**Background**

Workshops that machine large steel plates, rings and die blocks need to grind them flat after flame cutting or milling. They need a vertical spindle rotary surface grinder that roughs and finishes such work in one setting. It is loaded from an overhead crane.

**Goals**

- Seat steel work up to 2.7 m across wholly on the chuck. Overhanging corners must turn freely within a 3.2 m circle.
- Take work up to 1.1 m high under new abrasive, and up to 9 t.
- Remove 1,200 cm³ of steel a minute when roughing.
- Finish the largest plate flat within 0.05 mm.
- For loading, leave 1.0 m clear all round a crane hook that hangs over the chuck's centre. The chuck's face may lie no higher than 450 mm above the shop floor.

**Constraints**

- A pit 600 mm deep is available. Nothing may stand more than 4.8 m above the shop floor.
- The foundation allows 60 t for the dry machine.
- Supply: 460 V, three phases, 60 Hz, at most 550 A. This includes the oil and coolant units, which stand apart and are fed through the machine.
- These units give oil at 140 and at 30 bar, and coolant at 6 bar. Coolant arrives at a DN40 and a DN25 PN16 flange and returns by gravity through DN150 PN16 flanges.
- The machine works two shifts a day, wet with coolant and grit.
- The loading doors must stay locked until wheel and work stand still.
- The grinding head must not sink if power or oil fails.
- Three machines are built a year. It is a premium product: accuracy and long life come before price, but tooling must suit three a year.

**Design reasoning**

## What the work demands

**1. The wheel spans the chuck's radius.** A 2.7 m plate needs a chuck somewhat larger, so I take 3,048 mm. If the wheel is wider than the chuck's radius of 1,524 mm, each turn brings the whole face under it and no cross-feed leaves steps. The segments run on a 1,600 mm circle. With the table in, they reach 20 mm past the chuck's centre.

**2. Loads.** 1,200 cm³/min is 20,000 mm³/s. A 224 kW motor then gives 11 J for each mm³, which I take as enough for roughing steel. At 299 rpm this is about 7 kNm, or 7/0.8 = 8.75 kN at the rim. I estimate the upward thrust at 30 kN. Table and chuck weigh about 12 t, so with 9 t of work and the thrust the table's bearing carries 21 × 9.81 + 30 = 236 kN.

## Getting a plate under the hook

**3. The bed stands in the pit.** The chuck's face then lies at 385 mm and the top at 4,330 mm. On the shop floor the same machine would have its face at 985 mm and its top at 4,930 mm, and fail both limits.

**4. The table travels; the column stays.** The hook's clearance asks for at least 1,095 mm of travel, and I give 1,240. A sliding column would put a moving joint under the tall side. With its 1,060 mm depth as base, 0.01 mm of rocking becomes 0.02 mm at the wheel's far edge, 2,160 mm ahead. The table's joint lies low, under the work, where weight and cut both press it down. A 100/56 cylinder moves the carriage, and closed valves hold it.

**5. Oil carries table and carriage.** A plain greased ring at 875 mm mean radius would resist with 0.1 × 236 × 0.875 = 21 kNm. The drive gives 2.5 × 88/18 = 12.2 kNm. I therefore feed pockets in the ring way, and in the carriage's shoes on the flat and vee ways below, with oil through restrictors. Over the ring way's 0.825 m² the mean pressure is only 0.29 MPa. The film, 0.03 to 0.05 mm by estimate, spares the ways from wear over two shifts a day if it holds under full load, which is to be tested.

**6. Coolant stays out of that oil.** The curbs round the oil trough rise inside the sliding way covers and the carriage's eaves, so coolant drips off outside them.

## Holding the plate

**7. An electromagnet, because clamps would stand in the wheel's way.** Eleven ring coils of 102 turns carry 26 A in series. Slots from above and below part the 30 mm top plate over both edges of each coil, except at four thin ties. Epoxy fills the slots above. A light plate at a friction of 0.15 needs 8.75/0.15 − 30 = 28 kN of pull, which is to be tested.

## A head that stays square and stays up

**8. A geared spindle.** A direct motor at 299 rpm would need four times the torque, and roughly four times the rotor, of one at 1,180 rpm. A catalogue flange motor, with its 95 mm shaft to order, drives through an 18:71 helical pair and stands 460 mm behind the spindle, nearer the column. Two taper bearings of 240 mm bore carry the wheel, with a roller bearing above.

**9. A screw feeds; cylinders only help.** Cylinders alone would sink on a leak. The Tr80x10 screw has a lead of 10/(π × 75) = 0.042, well under the friction of oiled bronze on steel, about 0.1, so it holds by itself. Two cylinders carry 40 of the roughly 100 kN of head and saddle. The cut lifts 30, so 30 kN still loads the nut one way and its play never opens. Full balance would lose this.

**10. Tilt for roughing, hard stops for finishing.** The head turns on two 100 mm pins. Disc springs pull it against the stops with 47 kN × 1.46 m = 69 kNm, against about 25 kNm from its overhang. If the counterbalance loses its oil, that grows to 25 + 40 × 0.81 = 57 kNm, which is still less. Oil only tilts it, by 1.7 mm across the wheel, so lost oil leaves it square.

**11. Column and saddle.** The thrust acts 2.05 m ahead of the ways. On a saddle 1,530 mm long this makes a couple of about 40 kN. The iron column, 1,060 by 1,420 mm with 45 mm walls, sees only a few MPa. Stiffness sets its section.

## Walls and doors

**12. An eight-sided tray with splash walls.** It is welded from S235 plate and folded 4 mm sheet. Sprung catches hold the doors' drop bolts, and solenoids free them only when wheel and table stand.

## Making three a year

- **Large bodies:** GJL-300 iron, cast from milled foam patterns, so there is no permanent pattern to pay for. This asks for an opening into every cell, generous corner radii, and pads to machine. Most are stress-relieved; they are milled or turned, and their sliding faces scraped.
- **Wheel chuck:** cast steel, turned and balanced.
- **Gears, spindle:** 42CrMo4, turned; teeth hobbed and nitrided, seats ground last. Both large gears start as rolled rings.
- **Magnet:** S235 discs, flame-cut, turned and slotted; wound copper coils.
- **Tray, walls, covers:** laser-cut, bent and welded, with few machined faces.
- **Wearing parts:** bronze nut, gibs and strap liners; hardened column ways.
- **Bought:** motors, cylinders, valves, bearings, seals, segments, dresser head, switchgear, enclosures, energy chain and 20 levelling wedges.

## Order of assembly

1. Level the bed; fit the traverse cylinder and the lines in its channel.
2. Bolt on both pans.
3. Slide in the rear way cover, lower the carriage with its motor and slip rings, and fit the front cover and treads.
4. Build chuck and table aside and lower them; fit brushes and centre cover, then the nose wall and trough.
5. Erect the column with its ways; add saddle, straps, gibs, screw and feed drive.
6. Build the head aside and hang it on its pins; fit dresser and motor.
7. Add top frame and counterbalance.
8. Fit walls, doors, pendant, cabinets, pipes and wiring.
9. Square the spindle at its stops; grind the chuck in place.

## Check against the brief

The model still has the star-delta starter and the wheel's DC brake; the inverter, its standstill monitor, the magnet's battery, the stronger table motor and the stiffer treads, all called for below, are not yet in it.

| Target | Verdict |
|---|---|
| Work 2.7 m across | Met: 3,048 mm |
| Corners within 3.2 m | Met: 3,540 mm at the tightest place at the work's height, the door's hinge post with the table out |
| Height 1.1 m | Met: 1,219 mm under new segments |
| Work of 9 t | Sized for 10 t; oil film to be tested |
| 1,200 cm³/min | To be tested with the stronger table motor |
| Flat within 0.05 mm | To be tested; first the chuck's bow from its coils' 230 × 26 = 6 kW of heat is to be worked out |
| 1.0 m round the hook | Met: 1,145 mm to the wheel guard |
| Chuck face at most 450 mm | Met: 385 mm |
| At most 4.8 m high | Met: 4,330 mm |
| Pit 600 mm deep | Met for the machine; missed for service, as the table motor comes down into a trench about 0.5 m deeper. May the foundation have this trench? Without it, table and carriage must be lifted out to change the motor |
| At most 60 t | Estimated at 50 t; to be weighed |
| At most 550 A | Met while running: 345 + 2 × 45 + 27 = 462 A. Missed for some seconds at each wheel start, which takes about 2 × 345 = 690 A even in star. Before the first machine is built, a frequency inverter for 345 A must replace the star-delta starter and the wheel's DC brake, keep each start below the running current and brake the wheel, with a standstill monitor made for inverter drives; its room and heat in the cabinet are to be worked out |
| Oil and coolant connections | Met: oil at 140 and 30 bar, coolant at 6 bar, DN40 and DN25 in, four DN150 out |
| Doors locked until standstill | Provided; to be tested with the inverter and its standstill monitor |
| Head stays up | To be tested; by calculation the screw's friction holds it |
| Two shifts, wet with grit | To be tested |
| Tooling for three a year | Met: no permanent patterns or dies |
| Premium cost | Not costed |

Weak spots, of which I accept only the worn segments' reach and the access to the straps' screws; the others stay open:

- A mains failure takes away the magnet and the wheel's brake together. The locked walls must then contain the work; whether they can is still to be calculated. Before release, the magnet must get a battery that holds the work until the wheel stands; the unbraked run-down is to be measured.
- If the whole rim force acts at the edge of a 2.7 m plate, it asks 8.75 × 1.35 = 11.8 kNm of the table drive. After the gears' losses nothing is left of 12.2, and an overhanging corner at 1.6 m asks 14. The table must get a motor of more than 14 × 18/88 = 2.86 kNm in place of 2.5, with gears and key recalculated for it.
- Segments worn by 60 mm only just reach the chuck's face, so the chuck is reground with fresher ones.
- The tread plates give by an estimated 3 to 5.5 mm under 1 kN. ISO 14122-2 allows a step of 4 mm between neighbours under 1.5 kN, so they need thicker plate or more bearers.
- The saddle straps' screws can be reached only with the head off.

design.py (build123d, millimetres) builds the pieces and their assembly, and ends with product, the parts list, where each made piece names the folder of its shop programs. Its other words: bodies: what moves as one, the first standing still; joins: how the copies of a body hold; joints: a tree, each at 0 in the pose drawn; stops: copies that meet at the end of a range; loops: pins that close a linkage; couples: gears, screws, belts and cables; springs: their two ends; order: each copy with the way it comes from, and how far; show: about six seconds of the product at work; stands: false if it is held, hung or bolted down; mounted: what a wall, door or bench holds; carries: the load of its use; yearly: how many are made in a year; spec: the ratings, loads, sizes and flows of such a product; drives: what moves each axis; tools: tool points with their payload; harnesses: wires and cables with their ends, holds and runs, cut to length; fills: oil, gas, sand, potting or vacuum in a vessel, not drawn. Part 1 of 25:

FILE: design.py
"""Vertical spindle rotary surface grinder with a 120 in magnetic chuck and a geared, tilting head."""

from dataclasses import dataclass
from itertools import accumulate
from math import acos, atan2, cos, degrees, dist, pi, radians, sin, sqrt, tan

from build123d import *


# x runs from the nose to the column, from the chuck's centre; the doors are on -y; levels count from the shop floor.
PIT = 600  # the bed stands this far below the shop floor
FILM = 0.04  # oil on the ways
FIT = 0.05  # play of pilots and running fits
TIGHT = 0.03  # interference of bearing seats and pressed hubs
LEAD_IN = 2  # chamfer of pilots and seats
UNDERCUT = (5, 0.8, 3)  # relief at a ground seat's shoulder: length, depth and radius, ramp
KEYWAY_R = 0.6  # in the corners of a hub's keyway
BACKLASH = 0.04  # modules by which each tooth is thinned
GASKET_T, GASKET_GAP = 3, 2.5  # sheet rubber, free and squeezed
CORD, CORD_GROOVE, CORD_OUT = 5, (6.6, 4), 1  # O-ring cord; width and depth of its groove; a face seal lies outward in it, tight on the wall
SPLIT_CORD_OUT = 1.25  # the long cord is cut longer still, to stay in its groove

# Travels
TABLE_OUT, TABLE_IN = -950, 290  # run in, the segments reach 20 past the chuck's centre
HEAD_DOWN, HEAD_UP = -110, 1169  # from segments worn by 60 on the chuck, to 48 in under new ones
TILT = 0.06
DRESSER_PARK, DRESSER_SWING = 70, 39
DOOR_OPEN, BOLT_LIFT = 138, 70
PENDANT_SWING = 150

# Bed
NOSE_X, NOSE_WALL, BED_HALF, RIM_Z = -2780, 35, 710, 350
WEDGE_H, WEDGE_Y, WEDGE_XS = 60, 780, range(-2050, 3300, 1060)
BED_FOOT, FOOT_T = WEDGE_H - PIT, 50
WAY_Y, WAY_Z, FLAT_W, VEE_W = 480, -170, 200, 160
CURB_Y, CURB_Z, TROUGH_Z, CHANNEL_HALF, CHANNEL_Z = 630, -130, -230, 300, -500
STEP_X, STEP_Z = 2065, 100
RAM_X, RAM_Z, RAM_SEAT_T, RAM_SEAT_D, ROD_EYE_X = 1465, -330, 80, 140, 1060  # seat, axis and rod end of the traverse cylinder
RAM_L = 175 + TABLE_IN - TABLE_OUT
BED_WALL, SEAT_T, BED_RIB_XS, PAD_Z, VEE_LAND, VEE_FLOOR = 35, 80, (2820, 3060, 3450), -490, 30, 20
NOSE_DOWEL, NOSE_SCREW_Z, COLUMN_DOWEL = (16, 50), -200, (25, 120)
LAND_Y, REBATE_XS, REBATE_Z, EAVE_HALF, EAVE_Z, CURB_WIPER = 650, (-2680, 1960), -152, 700, -120, (28, 25)  # the carriage's eaves lap the curbs
CURB_LAP, CURB_PLAY = 30, 6  # the curbs rise this far inside the way covers, whose edges drip clear of them
MOTOR_WELL, MOTOR_WELL_D, WELL_COVER = (900, 60), 360, (450, 15)  # the table motor is lowered through it into a trench of the foundation

# Services in the bed's channel: each line as (diameter, wall, y, z, x of its front end)
TUBE_D, SMALL_TUBE_D, SOCKET_Z, NUT_TOP, UNION_HALF, ELBOW_Z = 20, 12, 26, 46, 12, 42  # ISO 8434-1 tubes and fittings
BED_LINES = {
    "Table pipe": [(TUBE_D, 2, -235, -425, 220), (TUBE_D, 2, -185, -425, 220)],
    "Rod end pipe": [(TUBE_D, 2, -40, RAM_Z + 80 + ELBOW_Z, RAM_X - 22 + SOCKET_Z)],
    "Cap end pipe": [(TUBE_D, 2, 0, RAM_Z, 3400)],
    "Way oil pipe": [(SMALL_TUBE_D, 1.5, -140, -425, 220)],
    "Cable pipe": [(33.7, 2.6, -265, -380, 320)],
}
LINES_END, VALVE_PIPE_X, VALVE_PORT_YS = 3570, 3720, (-115, -65, -15, 35)
PORT_PLATE, PORT_WINDOW, PORT_PLATE_Z, RETURN_Y, RETURN_Z = (680, 390, 12), (600, 310), -345, 200, -472
STAND, STAND_Y, STAND_XS, STAND_PLAY = (25, 190, 135), -200, (380, 1350, 2600), 0.3
TRAIL_R, TRAIL_Z, TRAIL_X, TRAIL_PLATE_T, BUSH_D, BUNDLE_D = 240, -440, 60, 20, 63, 50  # the loop of lines that trails the carriage
ANCHOR_X, TRAIL_BEND_X = TRAIL_X + (TABLE_OUT + TABLE_IN) / 2, TRAIL_X + TABLE_OUT / 2 - 60
LIMIT_X, LIMIT_YS, LIMIT_PLATE_T, DOG, SENSOR, SENSOR_GAP = -20, (-265, -215), 6, (80, 30, 25), (18, 70), 4
BED_BOX, BED_BOX_Y, BED_BOX_Z, PIT_CABLE_Z, RIB_HOLE_Z, RIB_HOLE_D = (400, 340, 130), -500, 60, -90, -330, 60
SENSOR_CABLE, STATION_CABLE, PENDANT_CABLE, TERMINAL, TERMINAL_PITCH, POWER_PITCH = 5.7, 8, 12.3, (50, 45), 5.2, 10.4
CABLE_PIPE_BORE, PIPE_BUNDLE, PIT_BUNDLES, PENDANT_CONDUIT = 28.5, 18, (12.8, 19.5), 33.5
ELBOW_NECK, SWEEP_R, SWEEP_Z, SWEEP_ANGLE = 180, 50, 62, 155

# Tray: its corners, anticlockwise from the column
TRAY_HALF = 1956
FAR_END, FAR_REAR, FAR_FRONT, FAR_NOSE = (2546, BED_HALF), (1300, TRAY_HALF), (-1950, TRAY_HALF), (NOSE_X, 1126)
NEAR_NOSE, NEAR_FRONT, NEAR_REAR, NEAR_END = (NOSE_X, -806), (-1630, -TRAY_HALF), (1300, -TRAY_HALF), (2546, -BED_HALF)
PAN_T, RIM_T, RIM_OUT, RIM_IN, MARGIN_W = 10, 25, 8, 60, 240
SUMP_INSET, SUMP_Z, SUMP_T, DRAIN_D, DRAIN_XS, DRAIN_Y = 200, -260, 6, 168, (-1200, 1500), 1100  # coolant runs 30 deep, 130 under the curbs' tops
LEG_W, LEG_T = 260, 20  # legs under the pans' outer edges
TREAD_T, TREAD_SLOT, TREAD_PITCH = 6, (120, 16), (150, 48)
BEARER_XS, BEARER_Y, BEARER_L, BEARER_T = (-1500, TABLE_OUT, (TABLE_OUT + TABLE_IN) / 2, TABLE_IN, 850), 1375, 670, 20
EDGE_BEARER_XS, EDGE_BEARER_Y, LUG_HOLE_D = (-2025, 1365), 727, 32  # under the treads' inner edges; each bearer's lug stands in a hole of its tread
TREAD_XS = (NOSE_X, TABLE_OUT, TABLE_IN, FAR_END[0])
LEDGE_XS, LEDGE_W, LEDGE_T, LEDGE_Z, DRAIN_WALL, DRAIN_L = (-2650, 2360), 90, 35, SUMP_Z - PAN_T - GASKET_GAP, 4.5, 120
WASH_X, WASH_Z, WASH_PORT, WASH_PIPE, WASH_PIPE_IN, NOZZLE_X, NOZZLE_Z, NOZZLE_IN = -420, 175, (70, 140, 80), (33.7, 3.2, 400), 55, 1220, 1000, 95

# Splash walls and doors
SHEET, BEND_R, CAP_W, CAP_LIP = 4, 6, 85, 45
WALL_H, JAMB_H, APRON_H, RETURN_L = 1855, 1780, 580, 690
RIB_W, RIB_T, RIB_L, SHORT_RIB_L, RIB_PITCH, RIB_FOOT = 45, 10, 1780, 1700, 381, 12
DOOR_Z, DOOR_GAP, DOOR_HINGE_S, DOOR_WING_L = RIM_Z + 12, 3, 240, 1305
FOLD_POST_S = 80  # a box post beside the door's fold keeps the door from twisting under its wing, which drops 5 mm of the 12 over the rim
LEAF_T, LEAF_H, JAMB_X, FOLD_X, OUTER_LEAF_W = 6, 1725, 960, 180, 500
HINGE_OFF, HINGE_D, HINGE_H, HINGE_PIN_D, HINGE_ZS = 22, 40, 95, 20, (550, 1205, 1860)
BOLT_D, BOLT_Z, BOLT_L, BOLT_KNOB, KNOB_D, BOLT_OFF, DOOR_BOLT_S, LEAF_BOLT_S = 24, 300, 680, 40, 44, 30, 990, 400
KNOB_BORE, GUIDE_BORE = BOLT_D + 0.2, BOLT_D + 0.5
LUG_L, LUG_W, LUG_Z, GUIDE_H, DOOR_STOP_S = 60, 25, 900, 30, 855
LIFTER, LIFTER_Z, ABUTMENT_T, ABUTMENT_SS = (10, 80), 860, 12, (190, 220)
LOCK_XS, LOCK_W, LOCK_H, LOCK_SOCKET_X, BOLT_GROOVE = (-45, 135), 46, 45, 80, (18, 10, 18)  # the guard locks, and the groove that they catch
HINGE_POST, HINGE_POST_S = (100, 6, 2050), DOOR_HINGE_S - 58  # it carries the door down to the tray's floor
HATCH_S, HATCH_Z, HATCH_W, HATCH_H = 1255, 590, 760, 1100
STANDPIPE_S, STANDPIPE_IN, STANDPIPE_Z, STANDPIPE_TOP = 1350, 210, 150, 1675

# Way covers: they run with the carriage, through the nose wall into a trough, and into a tunnel under the column
COVER_L, COVER_HALF, COVER_RIDGE, COVER_FALL, COVER_PLAY, BULKHEAD_T = 2100, 660, 125, 25, 12, 10
WIPER_T, WIPER_W, WIPER_BITE = 6, 48, 0.5
NOSE_TROUGH_L, NOSE_TROUGH_HALF, NOSE_TROUGH_H, NOSE_TROUGH_T = 1320, 695, 140, 8

# Carriage, table and chuck
CARRIAGE_R, CARRIAGE_HALF, CARRIAGE_Z, RING_WAY_Z = 1000, 620, -160, 40
TABLE_MODULE, RING_TEETH, TABLE_PINION_TEETH, RING_GEAR_Z, RING_GEAR_W = 12, 88, 18, -55, 100
TABLE_PINION_X, TABLE_PINION_W = TABLE_MODULE * (RING_TEETH + TABLE_PINION_TEETH) / 2, RING_GEAR_W + 5
RING_GEAR_BORE, RING_WAY_RS, WELL_R, WELL_Z, BOWL_R, BOWL_TOP, BATH_Z = 820, (800, 950), 790, -70, 965, 95, 55
CENTRE_BEARING_Z, CENTRE_BOSS_R, CLIP_ROOM_D, SEAL_Z, TABLE_SEAL = -45, 210, 270, -112, (120, 150, 12)
MOTOR_PILOT_D, TABLE_FLANGE_D = 250, 350  # the table motor comes out with its pinion on
CENTRE_CLIP = (195, 223, 4)  # DIN 471 200 x 4: it passes through the rollers of the centre bearing, which stand on 229
SPIGOT_PILOT_D, SPIGOT_PILOT_L, SPIGOT_FLANGE_D, SPIGOT_BORE = 160, 15, 330, 90
CHUCK_PILOT_D, CHUCK_PILOT_L, BRUSH_ROOM_D = 200, 10, 280  # the brushes turn with the table, in a room at the chuck's centre
CENTRE_COVER, COVER_LIFTER, CENTRE_SEAT, CENTRE_SEAL_R, CENTRE_SCREW_R = (360, 12), (6, 8), 13, 150, 166  # its cover lies 1 under the chuck's face
RING_POST, RING_POST_BORE, POST_FOOT, CHUCK_CABLE = 50, 40, (200, 80, 12), 14  # the slip rings stand still, on a post of the carriage
SLIP_RING, RING_SPACER, SLIP_RING_ZS, BRUSH_D, HOLDER_D, BRUSH_BAR_X, BRUSH_BAR = (60, 76, 20), 10, (264, 294, 324), 16, 22, 66, (25, 80, 96)
POCKET_XS, POCKET_L, FLAT_POCKET_W, VEE_POCKET_W, POCKET_DEPTH = range(-750, 751, 500), 360, 110, 50, 3
GALLERY_D, GALLERY_X, GALLERY_Z, OIL_GROOVE, OIL_GROOVES, OVERFLOW = 12, 330, -135, (16, 5), 4, (26.9, 2.6)
RING_POCKET_R, RING_POCKET, CAPILLARY_D = 858, (480, 50), 0.4
TABLE_R, TABLE_Z, CHUCK_Z, POLE_Z, CHUCK_TOP, CHUCK_R = 1340, 100, 235, 355, 385, 1524
COIL_RS, COIL_W, COIL_DEPTH, COIL_H, LEAD_GROOVE, LEAD_GROOVE_W, CHUCK_SEAL_R = range(240, 1441, 120), 68, 56, 44, 30, 40, 1484
RIM_SCREW_R, RIM_SCREWS = 1505, 24  # outside the O-ring, which they squeeze
COIL_TURNS, COIL_STRIP, MAGNET_AMPS = 102, (6.3, 2.24), 26
POLE_GAP, POLE_DEPTH, CHUCK_TURN = 8, 20, 52
POLE_RS = [r + side * (COIL_W - POLE_GAP) / 2 for r in COIL_RS for side in (-1, 1)]  # a gap over each edge of each coil
POLE_RELIEF, POLE_TIES, POLE_TIE_W, CHUCK_PLUG = (12, 11), 4, 30, (36, 4, 25)
WORK = (1050, 400, 35)

# Column, top frame, saddle and feed
WAY_X, COLUMN_X, COLUMN_BACK, COLUMN_TOP = 2320, 2430, 3490, 3690
WAY_IN, WAY_OUT, WAY_T, WAY_LIP, WAY_FOOT = 255, 405, 55, 50, 600
WAY_SHOULDER, WAY_SCREW_ZS = 12, range(-1400, 1401, 280)
COLUMN_WALL, COLUMN_FOOT, COLUMN_FLANGE, WINDOW_ZS, WINDOW = 45, 70, 100, (1620, 3220), 500
STOREY, COLUMN_RIB, WELL_BACK, WELL_HALF = 808, 32, 160, 520  # ribs in the column, and the well through them
TOP_FRONT, TOP_BOX_X, TOP_BACK, TOP_HALF, ARM_Z, NOTCH_Z, NOTCH_HALF, TOP_Z = 1290, 2520, 3400, 600, 4000, 4125, 340, 4225
BALANCE_X, BALANCE_Y, BALANCE_TOP, BALANCE_FOOT, GLAND_Z, EYE_W, HANGER = 1250, 750, 4185, 1200, 2455, 50, 80
BALANCE_TUBE_D, BALANCE_HEAD, TIE_ROD_D, TIE_ROD_PITCH = 114, (130, 62), 16, 97  # ISO 6020-2, bore 100
BALANCE_BAR = 30  # set at the manifold: 20 kN a cylinder; their anchors bear the full 70 bar
PIN_SEAT, HANGER_LEDGE, BALANCE_BRACKET = 70, (55, 200, 110), (110, 385)  # the pins' shoulders sit this deep in reamed seats
SADDLE_X, SADDLE_Z, SADDLE_TOP, SADDLE_WEB_X = 1965, 850, 2380, 2230
GIB_T, GIB_W, GIB_TAPER, GIB_HEAD, GIB_SPACER, STRAP_T = 15, 50, 1 / 100, (75, 20), 15, 40
STRAP_YS, LINER_T, STRAP_OIL_Z, LINER_GROOVE = (-45, 155), 2, 620, (200, 8)
SCALE, SCALE_Y, SCALE_Z, SCALE_GAP = (1.5, 10, 1450), -420, 2150, 1  # a magnetic tape on the near strap, read through the column's wall
OILER_X, OILWAY_D, WAY_GROOVE, WAY_GROOVE_Z, NUT_GROOVE_Z, SADDLE_WIPER = 2262, 8, (120, 10, 3), 2260, 160, (35, 146, 10)
HOSE_HOLE_D, BALANCE_HOSE_Y, BALANCE_HOSE_Z, TOP_FLANGE, VENT_PITCH = 30, 450, 4100, (90, 45), 30
FEED_X, FEED_D, FEED_LEAD, NUT_Z, NUT_L, THRUST_H = 2700, 80, 10, 1650, 200, 130
WORM_X, WORM_Z, FAN_WINDOW = 150, 165, 320
NUT_D, NUT_WELL, THRUST_D, THRUST_PILOT_D, THRUST_BORE, THRUST_ZS, FEED_THREAD_TOP = 130, (84, 170), 280, 180, 124, (-20, 58), -600
TILT_X, TILT_Z, TILT_PIN_D, TILT_LUG, TILT_RAM_Z, TILT_STOP_Y, TILT_STOP_Z = 2060, 1000, 100, (380, 500), 2460, 200, 2350
TILT_LIMIT_Z, TILT_GAP, SHOULDER_SCREW = 2290, 1.4, (40, 60, 22)  # the gap under the limit screws' heads is the tilt; shims under their shoulders set it
DISC_SPRING, DISCS, DISC_SET = (125, 64, 8, 10.6), 8, 1  # DIN 2093 A125 (outside, inside, thickness, free height), each pressed by 1: 47 kN
TILT_BORE, TILT_PISTON_XS, TILT_SPRING_L = 125, (185, 225), DISCS * (DISC_SPRING[3] - DISC_SET)

# Head: its own sizes count from the spindle's axis at the underside of the gear case
SPINDLE_X, HEAD_Z = 1070, 890
HEAD_FRONT, HEAD_HALF, CASE_BACK, HEAD_BACK, SPLIT, HEAD_H, BACK_H = -470, 600, 730, 890, 267, 537, 1490
HEAD_WALL, FLANGE_W, FLANGE_T, OIL_PIPE_H = 45, 40, 25, 200
HEAD_MODULE, BULL_TEETH, PINION_TEETH, BULL_Z, JET_X = 10, 71, 18, 260, 365
MOTOR_X = 460
HELIX = degrees(acos(HEAD_MODULE * (BULL_TEETH + PINION_TEETH) / (2 * MOTOR_X)))  # right-handed on the pinion
BULL_R, PINION_R = (MOTOR_X * count / (BULL_TEETH + PINION_TEETH) for count in (BULL_TEETH, PINION_TEETH))
LID_X, LID_D, LID_T, HUB_TOP, STOOL_Z, MOTOR_Z, UNION_Z, UNION_PORT = 105, 1090, 30, 690, 600, 890, 765, 90
MOTOR_R, MOTOR_FINS, COWL_Z, MOTOR_H, MOTOR_SHAFT, TERMINAL_TOP, BOX_LID = 310, 56, 870, 1165, 95, 660, (385, 300, 10)
MOTOR_SPIGOT, MOTOR_CIRCLE, MOTOR_RIM = 457.2, 508, 600  # spigot and bolt circle of the NEMA 449TD flange
FAN_Z, FAN_D, FAN_BLADE, FAN_BLADES = 950, 500, (130, 6, 110), 9  # blows down the motor's fins
NOSE_Z, BOSS_Z, BOSS_TOP, COUPLING_Z = -190, -90, 200, 625
SUMP_FLOOR, SUMP_BACK, CASE_RIB, BOSS_D, BOSS_BORE, POT_D, HUB_BORE, PILOT_L = 50, 660, (36, 170), 480, 330, 190, 270, 6
NOSE_PILOT_D, NOSE_FLANGE, SLINGER, NOSE_SEAL, TOP_SEAL = 300, (560, 60), (171, 6, 18), (280, 320, 20), (120, 150, 12)
LID_PILOT_D, LID_SEAL_R, NOSE_SEAL_R, SPLIT_DOWEL, LID_DOWEL, SPINDLE_BORE, SPREADER = 976, 497, 188, NOSE_DOWEL, (12, 50), 40, (380, 90)
HEAD_GALLERY_Z, JET_Z, JET_D, BEARING_FEED_D, CROSS_FEED, VALVE_SEAL_R, PLUG_BOSS_D = 110, 482, 2, 4, (850, 28), 22, 40
PUMP_X, PUMP_FLANGE, PUMP_BODY, PUMP_MOTOR, PUMP_RISE, SUCTION_D = 540, (180, 80, 12), (100, 80), (140, 300), 20, 25  # the head's oil pump
WHEEL_R, SEGMENT_R, SEGMENT, SEGMENTS, SEGMENT_GRIP, WHEEL_FACE = 838, 800, (286, 57, 150), 14, 70, -455
SEGMENT_SLANT, WEDGE_RS, KEY_HOLE_ANGLE, KEY_HOLE_W, SKIRT_LIFT = 30, (730, 790), 318, 26, 60
GUARD_R, BAND_T, GUARD_T, GUARD_H, SKIRT_Z, SKIRT_H, STRAP_ANGLES = 868, 10, 6, 310, -430, 140, range(26, 360, 45)
PIPE_D, RISER_D, UNION_PIPE_D, PIPE_WALL, PIPE_R, PIPE_Z, NEAR_PIPE_ANGLE, FAR_PIPE_ANGLE = 48.3, 42.4, 33.7, 3.2, 950, -360, 265, 106
SPRAY_D, SPRAY_PITCH, SPRAY_DIP, LUG_BORE, BRANCH_D = 10.5, 50, 45, 42.5, 30
HOSE_BORE, COOLANT_HOSE_D, NIPPLE_COLLAR, NIPPLE_L = 40, 50, (41.7, 15), 55
DRESSER_D, DRESSER_H, DRESSER_T, DRESSER_DROP, DRESSER_R, DRESSER_BUSH, CROSS_PIN_D, DRESSER_STOP = 50, 170, 30, 575, 715, (56, 70, 3, 40), 10, (12, 60)
DRESSER_X, DRESSER_OUT, DRESSER_SLANT, DRESSER_BAR = 810, 212, 45, 90  # parked, it clears work of 144 in swing
DRESSER_NUT, DRESSER_THREAD, DRESSER_FEED, DRESSER_TICKS, TICK, LEVER_SEAT = (90, 25), (48, 1.5), 5, 15, (3, 1, 8), 45  # a tick of the feed nut is 0.1
PARK_SENSOR_R, PARK_GAP = 140, 1
CUTTER_TURN, CUTTER_FLAT = 67, 8  # the cutter's axle points at the spindle as it crosses the segments; a screw on a flat of its stud keeps it so

# Bearings (bore, outside, width) and keys (shaft, width, height, depth in the shaft, length)
TAPER_BEARING, ROLLER_BEARING, PINION_BEARING, THRUST_BEARING = (240, 360, 76), (200, 310, 51), (100, 215, 47), (80, 140, 46)
BULL_KEY, COUPLING_KEY, TABLE_KEY, FEED_KEY = (220, 50, 28, 17, 160), (95, 25, 14, 9, 80), (80, 22, 14, 9, 90), (60, 18, 11, 7, 125)

# Pendant
POST_S, POST_OFF, POST_D, POST_Z, POST_TOP, POST_BRACKET_ZS = 250, 80, 101.6, 120, 2290, (200, 1900)
SLEEVE, SLEEVE_H, JOURNAL_D, PIVOT_BORE, STOP_PIN_D, STOP_PIN_Z, POST_WALL, BOX_WALL = 100, 220, 70, 38.5, 16, 60, 8, 4
SLEEVE_R, PLUNGER = 10, (12, 1.75, 15)
ARM_ANGLE, ARM_L, ELBOW_RISE, FOREARM_ANGLE, FOREARM_L, PENDANT_TOP = 215, 1115, 130, 160, 585, 1600

# Enclosures (width, height, depth) and cabinet
STATION, PENDANT, HEAD_BOX, FEED_BOX, SIDE_BOX = (190, 100, 85), (200, 415, 110), (160, 140, 130), (400, 240, 150), (360, 480, 130)
STRIP_Y = 25  # the edge of the terminal strip in each
READOUT, READOUT_CUT = (192, 96), (186, 92)  # IEC 61554 case
VALVE_BLOCK, TABLE_VALVE, SUPPLY_VALVE_W, COOLER = (140, 240, 110), (300, 280, 120), 70, (200, 720, 290)
CABINET_X, CABINET_Y, CABINET_Z, CABINET_TOP, CABINET_W, CABINET_D = 2000, 3250, 100, 2230, 1800, 450
CABINET_LIP, DOOR_LAP, DOOR_SEAL, MEETING_STRIP = (70, 90), 30, (12, 3), 50  # round the opening; a foam seal in each door, and a sealed strip over their meeting
LATCH_D, LATCH_IN, DOOR_SWITCH_SIZE = 20, 30, (30, 50, 40)
RECTIFIER_X, RECTIFIER_TOP, RECTIFIER_W, RESISTOR_X, RESISTOR, LOUVRE, LOUVRE_ZS = 235, 1560, 900, 330, (325, 435, 170), (120, 18, 10), range(22, 140, 35)
MAGNET_CONTROLLER, TRANSFORMER, LINK_Z = (420, 420, 260), (360, 260, 350), 365
LINK_YS = {"supply": 170, "output": 115, "control": 60}  # the cables between the two cabinets
WIREWAY, WIREWAY_STARTS, PULL_BOX = (150, 2550, 110), ((1880, 1170), (2260, 880)), (300, 280, 210)
ROOF_HOLE_Y, TRUNK_HOLE_D, TRUNK_D, TRUNK_X, MOTOR_BUNDLE, CABINET_TERMINALS = 2420, 60, 42.5, 2900, 22.5, 860
CABLE_DS = {"rapid": 12.3, "feed": 10.2, "cooler": 8, "valves": 13.4, "buttons": PENDANT_CABLE, "bed": 17.7, "chuck": CHUCK_CABLE, "down": SENSOR_CABLE, "up": SENSOR_CABLE}
TILT_HOSE_D, HOSE_CLAMP, HOSE_CLAMP_Z, TILT_LOOP = 15, (60, 30, 44), 1950, 2200
OIL_HOSE_D, OIL_HOSE_CLAMP = 24, (86, 30, 66)

# Switchgear: places count from the middle of the mounting plate's face, sizes are (width, height, depth)
PLATE_T, DIN_RAIL, RAIL_L, RAIL_X, RAIL_YS, TERMINALS_Y = 6, (35, 27, 7.5, 1), 720, 320, (235, -60), 520  # EN 60715 rail 35 x 7.5
DUCT, DUCT_L, DUCT_XS, DUCT_YS, DUCT_SLOT, DUCT_PITCH = (60, 80, 2), 754, (-90, 730), (390, 90, -210), 36, 50
POLE_PITCH, TAB, TAB_Z, TAB_HOLE, BUS_T, BUS_W, BUS_STEP, BUS_Y, TAP_XS = 55, (30, 38, 25), 90, 22, 10, 40, 30, -250, (-720, -330)
CONTACTOR, EARTH_BAR, EARTH_POST, SHROUD, SHROUD_Z = (176, 180, 190), (400, 30), 30, (780, 700, 4), 230
SUPPLY_XS, SUPPLY_Z, SUPPLY_HOLE_D, SUPPLY_D = (-620, -470), 130, 75, 48
LEAD_HOLE_D, LEAD_BUNDLE, MOTOR_AMPS, P_CLIP, TIE_MOUNT = 34, 19.5, 345, (12, 14, 1.5), (16, 24, 12, 3)

# Energy chain: an upright loop of steel links, which carries two layers of conduits from the wireway's pull box to the motor
CHAIN_PITCH, CHAIN_W, CHEEK_H, CHEEK_T, CHAIN_PLAY, RUNG_D, RUNG_X = 180, 260, 70, 6, 0.5, 14, 56
RIVET_D, BEND_STOP, CHAIN_BENDS = 16, (8, 23), (-7, 42)  # a pin in a slot at each joint keeps the bend to a radius of 250
LEG_JOINTS, BEND_JOINTS, LOOP_Y, LOOP_ANGLE = 4, 7, 1310, 60
CHAIN_FOOT, CHAIN_WINDOW, CHAIN_SCREW_X, END_PIN_Z, WELD_NUT = 150, (94, 196), 61, 65, (10, 1.5, 14)
CONDUIT_D, CONDUIT_PITCH, CONDUIT_LAYER, HUB_H = 38, 48, 21, 45

# Screws: clearance hole, coarse pitch, cap head, its socket, hexagon across flats and height
CAP, HEX = "ISO4762", "ISO4017"
METRIC = {6: (6.6, 1, 10, 5, 10, 4), 8: (9, 1.25, 13, 6, 13, 5.3), 10: (11, 1.5, 16, 8, 16, 6.4), 12: (13.5, 1.75, 18, 10, 18, 7.5),
          16: (17.5, 2, 24, 14, 24, 10), 20: (22, 2.5, 30, 17, 30, 12.5), 24: (26, 3, 36, 19, 36, 15), 30: (33, 3.5, 45, 22, 46, 18.7),
          36: (39, 4, 54, 27, 55, 22.5)}
# Port threads to ISO 228 and fine metric threads (diameter, pitch), and the length of a stud in them
G14, G38, G34, G114, G112 = (13.16, 1.337, 12), (16.66, 1.337, 12), (26.44, 1.814, 16), (41.91, 2.309, 20), (47.8, 2.309, 22)
M10X1, M16X15, M20X15, M25X15, M40X15 = (10, 1, 8), (16, 1.5, 8), (20, 1.5, 8), (25, 1.5, 8), (40, 1.5, 12)
M14X15, M22X15, M48X2, M50X15, LAMP_STUD, EYE_STUD = (14, 1.5, 14), (22, 1.5, 14), (48, 2, 16), (50, 1.5, 30), (12, 1.75, 18), (30, 3.5, 42)
NUT_HEIGHTS = {10: 8.4, 20: 18}  # ISO 4032
WASHER, ANCHOR_D, ANCHOR_GRIP, WEDGE_EAR = (8.4, 16, 1.6), 16, 12, 110  # ISO 7089 M8; floor anchors and the feet that they hold

SIDES = (-1, 1)
CUT = Mode.SUBTRACT
ON_BASE, FROM_TOP = (Align.CENTER, Align.CENTER, Align.MIN), (Align.CENTER, Align.CENTER, Align.MAX)


# ---------------------------------------------------------------- Plane geometry

def both(half):
    return -half, half


def sided(side, *values):
    return tuple(side * value for value in values)


def polar(r, angle):
    return r * cos(radians(angle)), r * sin(radians(angle))


def along(p, q):
    """A wall's frame: x from p to q on its outer face, y inward."""
    return Pos(*p) * Rot(0, 0, degrees(atan2(q[1] - p[1], q[0] - p[0])))


def inset(path, d):
    """The path moved to its left by d."""
    normals = [((p[1] - q[1]) / dist(p, q), (q[0] - p[0]) / dist(p, q)) for p, q in zip(path, path[1:])]
    moved = []
    for p, a, b in zip(path, normals[:1] + normals, normals + normals[-1:]):
        k = d / (1 + a[0] * b[0] + a[1] * b[1])
        moved.append((p[0] + k * (a[0] + b[0]), p[1] + k * (a[1] + b[1])))
    return moved


def shaft_line(start, steps, lead=0, hole=0):
    """The half section of a shaft, each step (diameter, up to z); lead chamfers the corners that stand out."""
    radii, levels, line = [hole / 2, *(d / 2 for d, z in steps), hole / 2], [start, *(z for d, z in steps)], []
    for under, r, over, foot, top in zip(radii, radii[1:], radii[2:], levels, levels[1:]):
        line += [(max(r - lead, under), foot), (r, foot + lead)] if lead and r > under else [(r, foot)]
        line += [(r, top - lead), (max(r - lead, over), top)] if lead and r > over else [(r, top)]
    return list(dict.fromkeys([(hole / 2, start), *line, (hole / 2, levels[-1])]))


def undercuts(start, steps, ground):
    """The sections of the reliefs at the shoulders of a shaft's ground steps."""
    length, depth, ramp = UNDERCUT
    radii, levels = [0, *(d / 2 for d, z in steps), 0], [start, *(z for d, z in steps)]
    shoulders = [(radii[k + 1], z, way) for k in ground for z, way in zip(levels[k:], (1, -1)) if radii[k + 1 - way] > radii[k + 1]]
    return [[(r + 1, z), (r - depth, z, depth), (r - depth, z + way * (length - ramp)), (r, z + way * length), (r + 1, z + way * length)] for r, z, way in shoulders]


def bend_radius(angle, t, r):
    """A slight kink takes the wide curve of the die, not the punch's nose."""
    return r if abs(angle) > 10 else 8 * t


def folded(path, t, r):
    """The section of a sheet that lies left of the path and is bent at its corners."""
    turns = [(Vector(q) - p).get_signed_angle(Vector(s) - q, Vector(0, 0, 1)) for p, q, s in zip(path, path[1:], path[2:])]
    outer = [0, *(bend_radius(turn, t, r) + t * (turn > 0) for turn in turns), 0]
    inner = [0, *(bend_radius(turn, t, r) + t * (turn < 0) for turn in turns), 0]
    return [(*p, k) for p, k in zip(path, outer)] + [(*p, k) for p, k in zip(inset(path, t), inner)][::-1]


def pan_line(side, d=0, half=BED_HALF):
    """One pan's outline, d inside its wall, from the bed round to the bed."""
    near = [(NOSE_X, -BED_HALF), NEAR_NOSE, NEAR_FRONT, NEAR_REAR, NEAR_END]
    far = [FAR_END, FAR_REAR, FAR_FRONT, FAR_NOSE, (NOSE_X, BED_HALF)]
    line = inset(far if side > 0 else near[1:] if d > RIM_IN else near, d)
    for end, other in ((0, 1), (-1, -2)):
        (x0, y0), (x1, y1) = line[end], line[other]
        line[end] = (x0 + (x1 - x0) * (side * half - y0) / (y1 - y0), side * half)
    return line


def cover_line(grown=0, foot=FILM):
    """The gabled outside of a way cover, which hangs from the carriage and slides on the lands at the bed's end."""
    half, ridge = COVER_HALF + grown, COVER_RIDGE + grown
    eaves = ridge - COVER_FALL * half / COVER_HALF
    return [(half, foot), (half, eaves), (0, ridge), (-half, eaves), (-half, foot)]


def on_circle(d, n, start=0):
    return [Pos(*polar(d / 2, start + 360 * k / n)) for k in range(n)]


def on_corners(w, h):
    return [Pos(i * w / 2, j * h / 2) for i in SIDES for j in SIDES]


def within(frame, places):
    return [frame * place for place in places]


# ---------------------------------------------------------------- Where each copy stands

# Turns that point a piece's z that way; sideways, its y points up.
DOWN = Rot(180, 0, 0)
TO_NEAR = Rot(90, 0, 0)
TO_BACK, TO_FAR, TO_FRONT = (Rot(0, 0, angle) * TO_NEAR for angle in (90, 180, 270))
OUTWARD = {-1: TO_NEAR, 1: TO_FAR}
HALF_TURN = Rot(0, 0, 180)
EITHER = {-1: HALF_TURN, 1: Pos()}

SHOP_FLOOR = Pos(0, 0, PIT)
HEAD = Pos(SPINDLE_X, 0, HEAD_Z)
PINION = HEAD * Pos(MOTOR_X, 0)
WAY_L = COLUMN_TOP - WAY_FOOT
COLUMN_WAYS = [Pos(WAY_X, 0, WAY_FOOT + WAY_L / 2) * Rot(90 - 90 * side, 0, 0) * Pos(0, WAY_IN) for side in SIDES]
FEED = Pos(FEED_X, 0, COLUMN_TOP)
TABLE_DRIVE = Pos(TABLE_PINION_X, 0, CARRIAGE_Z)
DRESSER_FOOT = HEAD * Pos(DRESSER_X, -HEAD_HALF - DRESSER_T, 60)
DRESSER = DRESSER_FOOT * Rot(0, 0, DRESSER_SLANT) * Pos(0, -DRESSER_OUT)
NEAR_PIPE, FAR_PIPE = (HEAD * Rot(0, 0, angle) * Pos(PIPE_R, 0, PIPE_Z) for angle in (NEAR_PIPE_ANGLE, FAR_PIPE_ANGLE))
CABINET = Pos(CABINET_X, CABINET_Y, (CABINET_Z + CABINET_TOP) / 2)
RECTIFIER = Pos(RECTIFIER_X, CABINET_Y, (CABINET_Z + RECTIFIER_TOP) / 2)

REAR_WALL, FAR_WALL, CORNER_WALL = along(FAR_END, FAR_REAR), along(FAR_REAR, FAR_FRONT), along(FAR_FRONT, FAR_NOSE)
NOSE, DOOR_WALL = along(FAR_NOSE, NEAR_NOSE), along(NEAR_NOSE, NEAR_FRONT)
NEAR_WALL, RETURN_WALL = along(NEAR_FRONT, NEAR_REAR), along(NEAR_REAR, NEAR_END)

DOOR_HINGE = DOOR_WALL * Pos(DOOR_HINGE_S, -HINGE_OFF)
JAMB_HINGE, FOLD_HINGE = (Pos(x, -TRAY_HALF - HINGE_OFF) for x in (JAMB_X, FOLD_X))
DOOR_SWUNG, FOLD_SWUNG = DOOR_HINGE * Rot(0, 0, -DOOR_OPEN), FOLD_HINGE * HALF_TURN
DOOR, INNER_LEAF, OUTER_LEAF = (hinge * Pos(0, HINGE_OFF) for hinge in (DOOR_SWUNG, JAMB_HINGE, FOLD_SWUNG))
DOOR_L = dist(NEAR_NOSE, NEAR_FRONT) - DOOR_HINGE_S
DROP_BOLTS = [DOOR * Pos(DOOR_BOLT_S, SHEET + BOLT_OFF), OUTER_LEAF * Pos(-LEAF_BOLT_S, LEAF_T + BOLT_OFF)]
BOLT_HOLE_D = BOLT_D + 3  # the shut doors' bolts drop into the rim
BOLT_HOLES = [DOOR_WALL * Pos(DOOR_HINGE_S + DOOR_BOLT_S, SHEET + BOLT_OFF), Pos(FOLD_X - LEAF_BOLT_S, LEAF_T + BOLT_OFF - TRAY_HALF)]
LEAF_LUG_S = (HINGE_OFF + (LUG_L - HINGE_OFF) * cos(radians(DOOR_OPEN))) / sin(radians(DOOR_OPEN))  # where the open leaf meets its lug

POST = RETURN_WALL * Pos(POST_S, -POST_OFF)
PENDANT_ARM = Pos(POST.position) * Pos(0, 0, POST_TOP + 20) * Rot(0, 0, ARM_ANGLE)
ELBOW = PENDANT_ARM * Pos(ARM_L, 0, ELBOW_RISE)
FOREARM = ELBOW * Pos(0, 0, SLEEVE_H + 50) * Rot(0, 0, FOREARM_ANGLE - ARM_ANGLE)
PENDANT_DROP = FOREARM.position.Z - PENDANT_TOP
PENDANT_BOX = Pos((FOREARM * Pos(FOREARM_L, 0, -PENDANT_DROP - PENDANT[1] / 2)).position) * Rot(0, 0, 15) * TO_NEAR * Pos(0, 0, -PENDANT[2] / 2)
STATION_BOX = DOOR_WALL * Pos(1350, 0, 185) * TO_NEAR
FEED_CONTROL = Pos(2880, -BED_HALF, 1800) * TO_NEAR

# At both feet of the loop, x points to the other foot.
CHAIN_TURNS = [0] * LEG_JOINTS + [180 / BEND_JOINTS] * BEND_JOINTS + [0] * LEG_JOINTS
LOOP_R = CHAIN_PITCH / 2 / tan(pi / 2 / BEND_JOINTS)
FIXED_FOOT = Pos(WIREWAY_STARTS[0][0], LOOP_Y, CABINET_TOP + PULL_BOX[2]) * Rot(0, 0, 180 + LOOP_ANGLE)
MOVING_FOOT = FIXED_FOOT * Pos(2 * LOOP_R, 0) * HALF_TURN
CHAIN_PINS = list(accumulate(CHAIN_TURNS[1:], lambda pin, turn: pin * Pos(0, 0, CHAIN_PITCH) * Rot(0, turn, 0), initial=FIXED_FOOT * Pos(0, 0, END_PIN_Z)))
CONDUITS = [Pos(CONDUIT_LAYER * (-1) ** k, k * CONDUIT_PITCH / 2) for k in (-2, -3, 0, -1, 2, 3, 1)]


@dataclass
class Panel:
    """A folded splash panel: its frame, size, the angles at which its ends are mitred, its ribs and its foot screws."""
    frame: Location
    length: float
    height: float
    mitres: tuple
    ribs: tuple = ()
    screws: tuple = ()


ON_RIM = Pos(0, 0, RIM_Z)
PANELS = {
    "Rear panel": Panel(REAR_WALL * ON_RIM, dist(FAR_END, FAR_REAR), WALL_H, (45, 22.5), (420, 800), (200, 600, 1690)),
    "Far panel": Panel(FAR_WALL * ON_RIM, dist(FAR_REAR, FAR_FRONT), WALL_H, (22.5, 22.5), range(340, 3100, RIB_PITCH), range(150, 3200, 740)),
    "Corner panel": Panel(CORNER_WALL * ON_RIM, dist(FAR_FRONT, FAR_NOSE), WALL_H, (22.5, 22.5), range(205, 1000, RIB_PITCH), (110, 700, 1060)),
    "Nose panel": Panel(NOSE * ON_RIM, dist(FAR_NOSE, NEAR_NOSE), WALL_H, (22.5, 22.5), range(205, 1800, RIB_PITCH), (110, 700, 1200, 1650)),
    "Hinge panel": Panel(DOOR_WALL * ON_RIM, DOOR_HINGE_S - DOOR_GAP, WALL_H, (22.5, 0), (), (60, 120)),
    "Jamb panel": Panel(Pos(JAMB_X + DOOR_GAP, -TRAY_HALF, RIM_Z), NEAR_REAR[0] - JAMB_X - DOOR_GAP, JAMB_H, (0, 22.5), (), (120, 260)),
    "Return panel": Panel(RETURN_WALL * ON_RIM, RETURN_L, JAMB_H, (22.5, 0), (110, 390, 670), (250, 540)),
    "Apron panel": Panel(RETURN_WALL * Pos(RETURN_L + 2, 0, RIM_Z), dist(NEAR_REAR, NEAR_END) - RETURN_L - 2, APRON_H, (0, 45), (), (80, 480, 880)),
    "Door panel": Panel(DOOR * Pos(DOOR_GAP, 0, DOOR_Z), DOOR_L - DOOR_GAP, RIM_Z + WALL_H - DOOR_Z, (0, 22.5), range(55, 1300, RIB_PITCH)),
    "Door wing": Panel(DOOR * Pos(DOOR_L, 0, DOOR_Z) * Rot(0, 0, 45), DOOR_WING_L, RIM_Z + WALL_H - DOOR_Z, (22.5, 0), range(130, 1300, RIB_PITCH)),
}


def cable_entry(size):
    """Where the cable leaves an enclosure's underside."""
    return Pos(0, 2 - size[1] / 2, size[2] / 2 - 18) * TO_NEAR


def ribs_of(*panels):
    return [PANELS[name].frame * Pos(s, SHEET, RIB_FOOT) for name in panels for s in PANELS[name].ribs]


def hinge_blocks(frame, hand, level):
    """Three blocks on one hinge line, their tongues toward hand, below (-1) or above (1) the hinges' middles."""
    return [frame * Pos(0, 0, z + level * HINGE_H / 2) * Rot(0, 90 - 90 * hand, 0) for z in HINGE_ZS]


POST_GUSSETS = [HINGE_POST_S + s for s in both((HINGE_POST[0] + PAN_T) / 2)]
NEAR_GUSSETS = [frame * Pos(s, PAN_T) for frame, run in ((DOOR_WALL, (*POST_GUSSETS, 600, 1000, 1500)), (NEAR_WALL, range(200, 2800, RIB_PITCH)),
                                                       (RETURN_WALL, (450, 900, 1350))) for s in run]
FAR_GUSSETS = [frame * Pos(s, PAN_T) for frame, run in ((REAR_WALL, (400, 850, 1550)), (FAR_WALL, range(440, 3200, RIB_PITCH)),
                                                      (CORNER_WALL, range(205, 1000, RIB_PITCH))) for s in run]
COVERS = [EITHER[side] * Pos(CARRIAGE_R, 0, CURB_Z) for side in SIDES]
NOSE_TROUGH = Pos(NOSE_X, 0, CURB_Z) * HALF_TURN
SEGMENT_ANGLES, CLAMP_Z = [360 * k / SEGMENTS for k in range(SEGMENTS)], WHEEL_FACE + SEGMENT[2] - SEGMENT_GRIP / 2

LINE_FRONTS = {name: [Pos(x, y, z) * TO_BACK for d, wall, y, z, x in lines] for name, lines in BED_LINES.items()}
LINE_ENDS = {name: [Pos(LINES_END, y, z) * TO_BACK for d, wall, y, z, x in lines] for name, lines in BED_LINES.items()}
VALVE_PIPES = dict(zip(("Table forward pipe", "Table reverse pipe", "Traverse in pipe", "Traverse out pipe"),
                       LINE_ENDS["Table pipe"] + LINE_ENDS["Rod end pipe"] + LINE_ENDS["Cap end pipe"]))
VALVE = Pos(2830, -BED_HALF, 1280) * TO_NEAR
VALVE_PORTS = [VALVE * Pos(TABLE_VALVE[0] / 2, y, 38) * TO_BACK for y in VALVE_PORT_YS]
MOTOR_PORTS = [Pos(TABLE_PINION_X - 65, side * 28, TRAIL_Z) * TO_FRONT for side in SIDES]
CAP_PORT, ROD_PORT = Pos(RAM_X + RAM_L, 0, RAM_Z) * TO_BACK, Pos(LINE_FRONTS["Rod end pipe"][0].position - (SOCKET_Z, 0, ELBOW_Z))
BED_REAR = Pos(COLUMN_BACK, 0, PORT_PLATE_Z) * TO_BACK
BED_BOX_BACK = Pos(COLUMN_BACK, BED_BOX_Y, BED_BOX_Z) * TO_BACK

# The pockets of shoes and ring way: z points out of the face that they lie in. Each is fed through a restrictor from a gallery.
VEE_TIP = WAY_Z - VEE_W / 2 + FILM * sqrt(2)
FLANKS = [Pos(0, -WAY_Y, VEE_TIP) * EITHER[side] * Rot(45, 0, 0) * Rot(0, 180, 0) for side in SIDES]  # y runs up the flank
FLANK_FEED = (GALLERY_Z - VEE_TIP) / sqrt(2)
FLAT_POCKETS = [Pos(x, WAY_Y, WAY_Z + FILM) * DOWN for x in POCKET_XS]
VEE_POCKETS = [flank * Pos(x, 71) for flank in FLANKS for x in POCKET_XS]
RING_POCKETS = [Rot(0, 0, angle) * Pos(0, RING_POCKET_R, RING_WAY_Z) for angle in range(45, 360, 90)]  # one between each two grooves
FEEDS = ([(pocket * Pos(0, 0, -POCKET_DEPTH), GALLERY_Z - WAY_Z - POCKET_DEPTH) for pocket in FLAT_POCKETS]
         + [(flank * Pos(x + 30, FLANK_FEED, -POCKET_DEPTH), FLANK_FEED - POCKET_DEPTH) for flank in FLANKS for x in POCKET_XS]
         + [(Pos(x, y, RING_WAY_Z - POCKET_DEPTH), RING_WAY_Z - POCKET_DEPTH - GALLERY_Z) for x in both(RING_POCKET_R * sqrt(2) - WAY_Y) for y in both(WAY_Y)]
         + [(Pos(GALLERY_X, 0, WELL_Z), WELL_Z - GALLERY_Z)])
GALLERIES = [*((Pos(-CARRIAGE_R, side * WAY_Y, GALLERY_Z) * TO_FRONT, CARRIAGE_R + POCKET_XS[-1] + 50) for side in SIDES),
             (Pos(GALLERY_X, -CARRIAGE_HALF, GALLERY_Z) * TO_NEAR, CARRIAGE_HALF + WAY_Y + 15)]
LEAD_DS = 6, 10, 14  # through slip ring, sleeve and post
LEAD_HOLES = [Pos(0, 0, z) * Rot(0, 0, 120 * k + 60) * TO_BACK for k, z in enumerate(SLIP_RING_ZS)]

# Threads for eye bolts: size and places
LIFTING = {
    "Carriage": (30, [Pos(x, y, -60) for x in both(900) for y in both(560)]),
    "Table": (30, [Rot(0, 0, 11.25 + 90 * k) * Pos(TABLE_R, 0, (TABLE_Z + CHUCK_Z) / 2) * TO_BACK for k in range(4)]),
    "Chuck body": (30, within(Pos(0, 0, POLE_Z), on_circle(COIL_RS[6] + COIL_RS[7], 4, CHUCK_TURN + 45))),
    "Ring gear": (16, within(Pos(0, 0, RING_GEAR_Z) * DOWN, on_circle(900, 4, 22.5))),
    "Column way": (16, [COLUMN_WAYS[0] * Pos(WAY_T / 2, (WAY_OUT - WAY_IN) / 2) * turn * Pos(0, 0, WAY_L / 2) for turn in (Pos(), DOWN)]),
    "Saddle": (30, [Pos(2275, side * 540, SADDLE_TOP) for side in SIDES]),
    "Strap": (12, [Pos(WAY_X + WAY_T + FILM + STRAP_T / 2, -460, z) * turn for z, turn in ((SADDLE_TOP, Pos()), (SADDLE_Z, DOWN))]),
    "Gear case": (20, within(HEAD * Pos(0, 0, BOSS_TOP), on_circle(425, 4, 45))),
    "Head casting": (30, [HEAD * Pos(CASE_BACK + 50, side * 440, BACK_H) for side in SIDES]),
    "Head cover": (16, within(HEAD * Pos(LID_X, 0, HEAD_H + LID_T), on_circle(860, 3, 60))),
    "Bull gear": (16, within(HEAD * Pos(0, 0, BULL_Z + 120), on_circle(480, 2, 90))),
    "Wheel chuck": (20, within(HEAD * Pos(0, 0, NOSE_Z), on_circle(450, 3, 15))),
}

# The head's oil: in at the far wall, along two galleries and up to the pipe that bridges the split; above it, a branch to the gauge.
WALL_X, WALL_Y = HEAD_FRONT + HEAD_WALL / 2, HEAD_HALF - HEAD_WALL / 2
OIL_PIPE, OIL_GAUGE = Vector(HEAD_FRONT, -240, 180), Vector(HEAD_FRONT, -395, 515)
CASE_GALLERIES = [(HEAD * Pos(CASE_BACK, WALL_Y, HEAD_GALLERY_Z) * TO_BACK, CASE_BACK - WALL_X + 6),
                  (HEAD * Pos(WALL_X, HEAD_HALF, HEAD_GALLERY_Z) * TO_FAR, HEAD_HALF - OIL_PIPE.Y + 6), (HEAD * Pos(WALL_X, OIL_PIPE.Y) * DOWN, OIL_PIPE.Z)]
GAUGE_GALLERIES = [(HEAD * Pos(WALL_X, OIL_PIPE.Y, HEAD_H), HEAD_H - OIL_PIPE.Z - OIL_PIPE_H),
                   (HEAD * Pos(WALL_X, HEAD_HALF, OIL_GAUGE.Z) * TO_FAR, HEAD_HALF - OIL_GAUGE.Y + 6)]
JET_START, JET_KNEE = Vector(HEAD_FRONT + HEAD_WALL + SOCKET_Z, OIL_PIPE.Y, OIL_PIPE.Z + OIL_PIPE_H), Vector(-335, OIL_PIPE.Y, JET_Z)
JET_RUN = Pos(0, 0, JET_Z) * along((JET_X, 0), tuple(JET_KNEE))  # from above the mesh back to the knee
JETS = [JET_RUN * DOWN, JET_RUN * Pos(-14, 0), JET_RUN * Pos(345, 0)]  # to the mesh, and the upper bearings of pinion and spindle

# Coolant crosses from the far valve to the near one inside the head's back plate
COOLANT_X, COOLANT_Z = 810, 520
COOLANT_VALVES = [HEAD * Pos(COOLANT_X, side * HEAD_HALF, COOLANT_Z) * Rot(-90 * side, 0, 0) for side in SIDES]
COOLANT_FEEDS = [(HEAD * Pos(CROSS_FEED[0], side * HEAD_HALF, COOLANT_Z) * OUTWARD[side], HEAD_HALF + 14) for side in SIDES]
SIDE_PORTS = [Pos(side * (VALVE_BLOCK[0] / 2 + 20), y, VALVE_BLOCK[2] / 2) * Rot(0, 90 * side, 0) for side in SIDES for y in both(60)]
FACE_PORT = Pos(0, 0, VALVE_BLOCK[2])
COOLANT_PORTS = [valve * port for valve in COOLANT_VALVES for port in (*SIDE_PORTS, FACE_PORT)]
COOLANT_TAILS, COOLANT_INLET = (1, 5, 6), 9  # the ports for near spray, spindle and far spray, and for the supply
INLET_TAIL = Pos(30, 0, 50) * TO_BACK

PLACES = {}


def place(names, *places):
    for name in names.split(", "):
        PLACES[name] = list(places)


# Bed and tray
place("Levelling wedge", *(Pos(x, side * WEDGE_Y, -PIT) * EITHER[side] for side in SIDES for x in WEDGE_XS))
place("Bed, Carriage, Near pan wall, Far pan wall, Near front tread, Far front tread", Pos())
place("Near margin, Far margin", Pos(0, 0, -PAN_T))
place("Near rim, Far rim", Pos(0, 0, RIM_Z - RIM_T))
place("Near sump wall, Far sump wall", Pos(0, 0, SUMP_Z))
place("Near sump floor, Far sump floor", Pos(0, 0, SUMP_Z - PAN_T))
place("Gusset", *NEAR_GUSSETS, *FAR_GUSSETS)
place("Bearer", *(spot for side in SIDES for spot in (*(Pos(x, side * BEARER_Y, SUMP_Z) for x in BEARER_XS),
                                                      *(Pos(x, side * EDGE_BEARER_Y, SUMP_Z) * Rot(0, 0, 90) for x in EDGE_BEARER_XS))))
place("Drain", *(Pos(x, side * DRAIN_Y, SUMP_Z) for x in DRAIN_XS for side in SIDES))
place("Pan leg", *(frame * Pos(s, 0) for frame, run in ((DOOR_WALL, (300,)), (NEAR_WALL, (580, 2490)), (RETURN_WALL, (900,)),
                                                        (REAR_WALL, (850,)), (FAR_WALL, (440, 2345)), (CORNER_WALL, (585,))) for s in run))
place("Pan wedge", *(leg * Pos(0, LEG_W / 2, -PIT) * HALF_TURN for leg in PLACES["Pan leg"]))
place("Well cover", Pos(*MOTOR_WELL, BED_FOOT))
place("Well O-ring", Pos(*MOTOR_WELL, BED_FOOT - CORD_GROOVE[1] / 2))
place("Curb wiper", *(EITHER[side] * Pos(0, EAVE_HALF - CURB_WIPER[0] / 2, EAVE_Z) for side in SIDES))
place("Middle tread, Rear tread", Pos(0, 0, TREAD_T) * DOWN, Pos())
place("Traverse barrel", Pos(RAM_X, 0, RAM_Z))
place("Traverse rod", Pos(ROD_EYE_X, 0, RAM_Z))
place("Way cover, Cover bulkhead", *COVERS)
place("Cover rib", *(cover * Pos(k * COVER_L / 3 - BULKHEAD_T, 0) for cover in COVERS for k in (1, 2, 3)))
place("Nose wall", Pos(NOSE_X, 0, CURB_Z))
place("Nose trough, Trough flange, Trough end, Trough lid", NOSE_TROUGH)
place("Nose dowel", *(Pos(NOSE_X, side * WAY_Y, NOSE_SCREW_Z) * TO_BACK for side in SIDES))
place("Column dowel", *(Pos(BED_RIB_XS[1] + 20, side * (BED_HALF + COLUMN_FLANGE / 2), RIM_Z + COLUMN_FOOT) * DOWN for side in SIDES))
place("Way wiper", Pos(NOSE_X + NOSE_WALL, 0, CURB_Z), Pos(STEP_X, 0, CURB_Z) * HALF_TURN)
place("Wiper strip", *(wiper * Pos(WIPER_T, 0) for wiper in PLACES["Way wiper"]))
place("Pan gasket", *(Pos(0, side * (BED_HALF + 50), LEDGE_Z) for side in SIDES))
place("Drain flange", *(drain * Pos(0, 0, -DRAIN_L) * DOWN for drain in PLACES["Drain"]))
place("Hose port", Pos(WASH_X, PAN_T - TRAY_HALF, WASH_Z) * TO_FAR)
place("Hose tail", PLACES["Hose port"][0] * Pos(0, 0, WASH_PORT[2]))
place("Wash pipe", Pos(WASH_X, PAN_T + WASH_PIPE_IN - TRAY_HALF, WASH_Z - WASH_PORT[1] / 2 + 15) * DOWN)
place("Wash flange", PLACES["Wash pipe"][0] * Pos(0, 0, WASH_PIPE[2]))
place("Nozzle hook, Wash nozzle", Pos(NOZZLE_X, SHEET + NOZZLE_IN - TRAY_HALF, NOZZLE_Z))
place("Cable eye", *(frame * Pos(s, 70, PIT_CABLE_Z) for frame, run in ((DOOR_WALL, (1500,)), (NEAR_WALL, (300, 900, 1500, 2100, 2700)),
                                                                         (RETURN_WALL, (600, 1100, 1450))) for s in run))

# Services in the bed
for line_name, fronts in LINE_FRONTS.items():
    place(line_name, *fronts)
for pipe_name, end in VALVE_PIPES.items():
    place(pipe_name, Pos(end.position + (2 * UNION_HALF, 0, 0)))
place("Port gasket", BED_REAR)
place("Port plate", BED_REAR * Pos(0, 0, GASKET_GAP))
place("Return socket", Pos(COLUMN_BACK + GASKET_GAP + PORT_PLATE[2], RETURN_Y, RETURN_Z) * TO_BACK)
place("Pipe stand", *(Pos(x, STAND_Y, PAD_Z) for x in STAND_XS))
place("Stud fitting", CAP_PORT, *MOTOR_PORTS, *VALVE_PORTS)
place("Elbow fitting", ROD_PORT)
place("Tube union", *(front * Pos(0, 0, -UNION_HALF) for front in LINE_FRONTS["Table pipe"]), *(end * Pos(0, 0, UNION_HALF) for end in VALVE_PIPES.values()),
      LINE_FRONTS["Cap end pipe"][0] * Pos(0, 0, -UNION_HALF))
place("Way oil union", LINE_FRONTS["Way oil pipe"][0] * Pos(0, 0, -UNION_HALF))
place("Way oil tee", LINE_ENDS["Way oil pipe"][0] * Pos(0, 0, UNION_HALF))
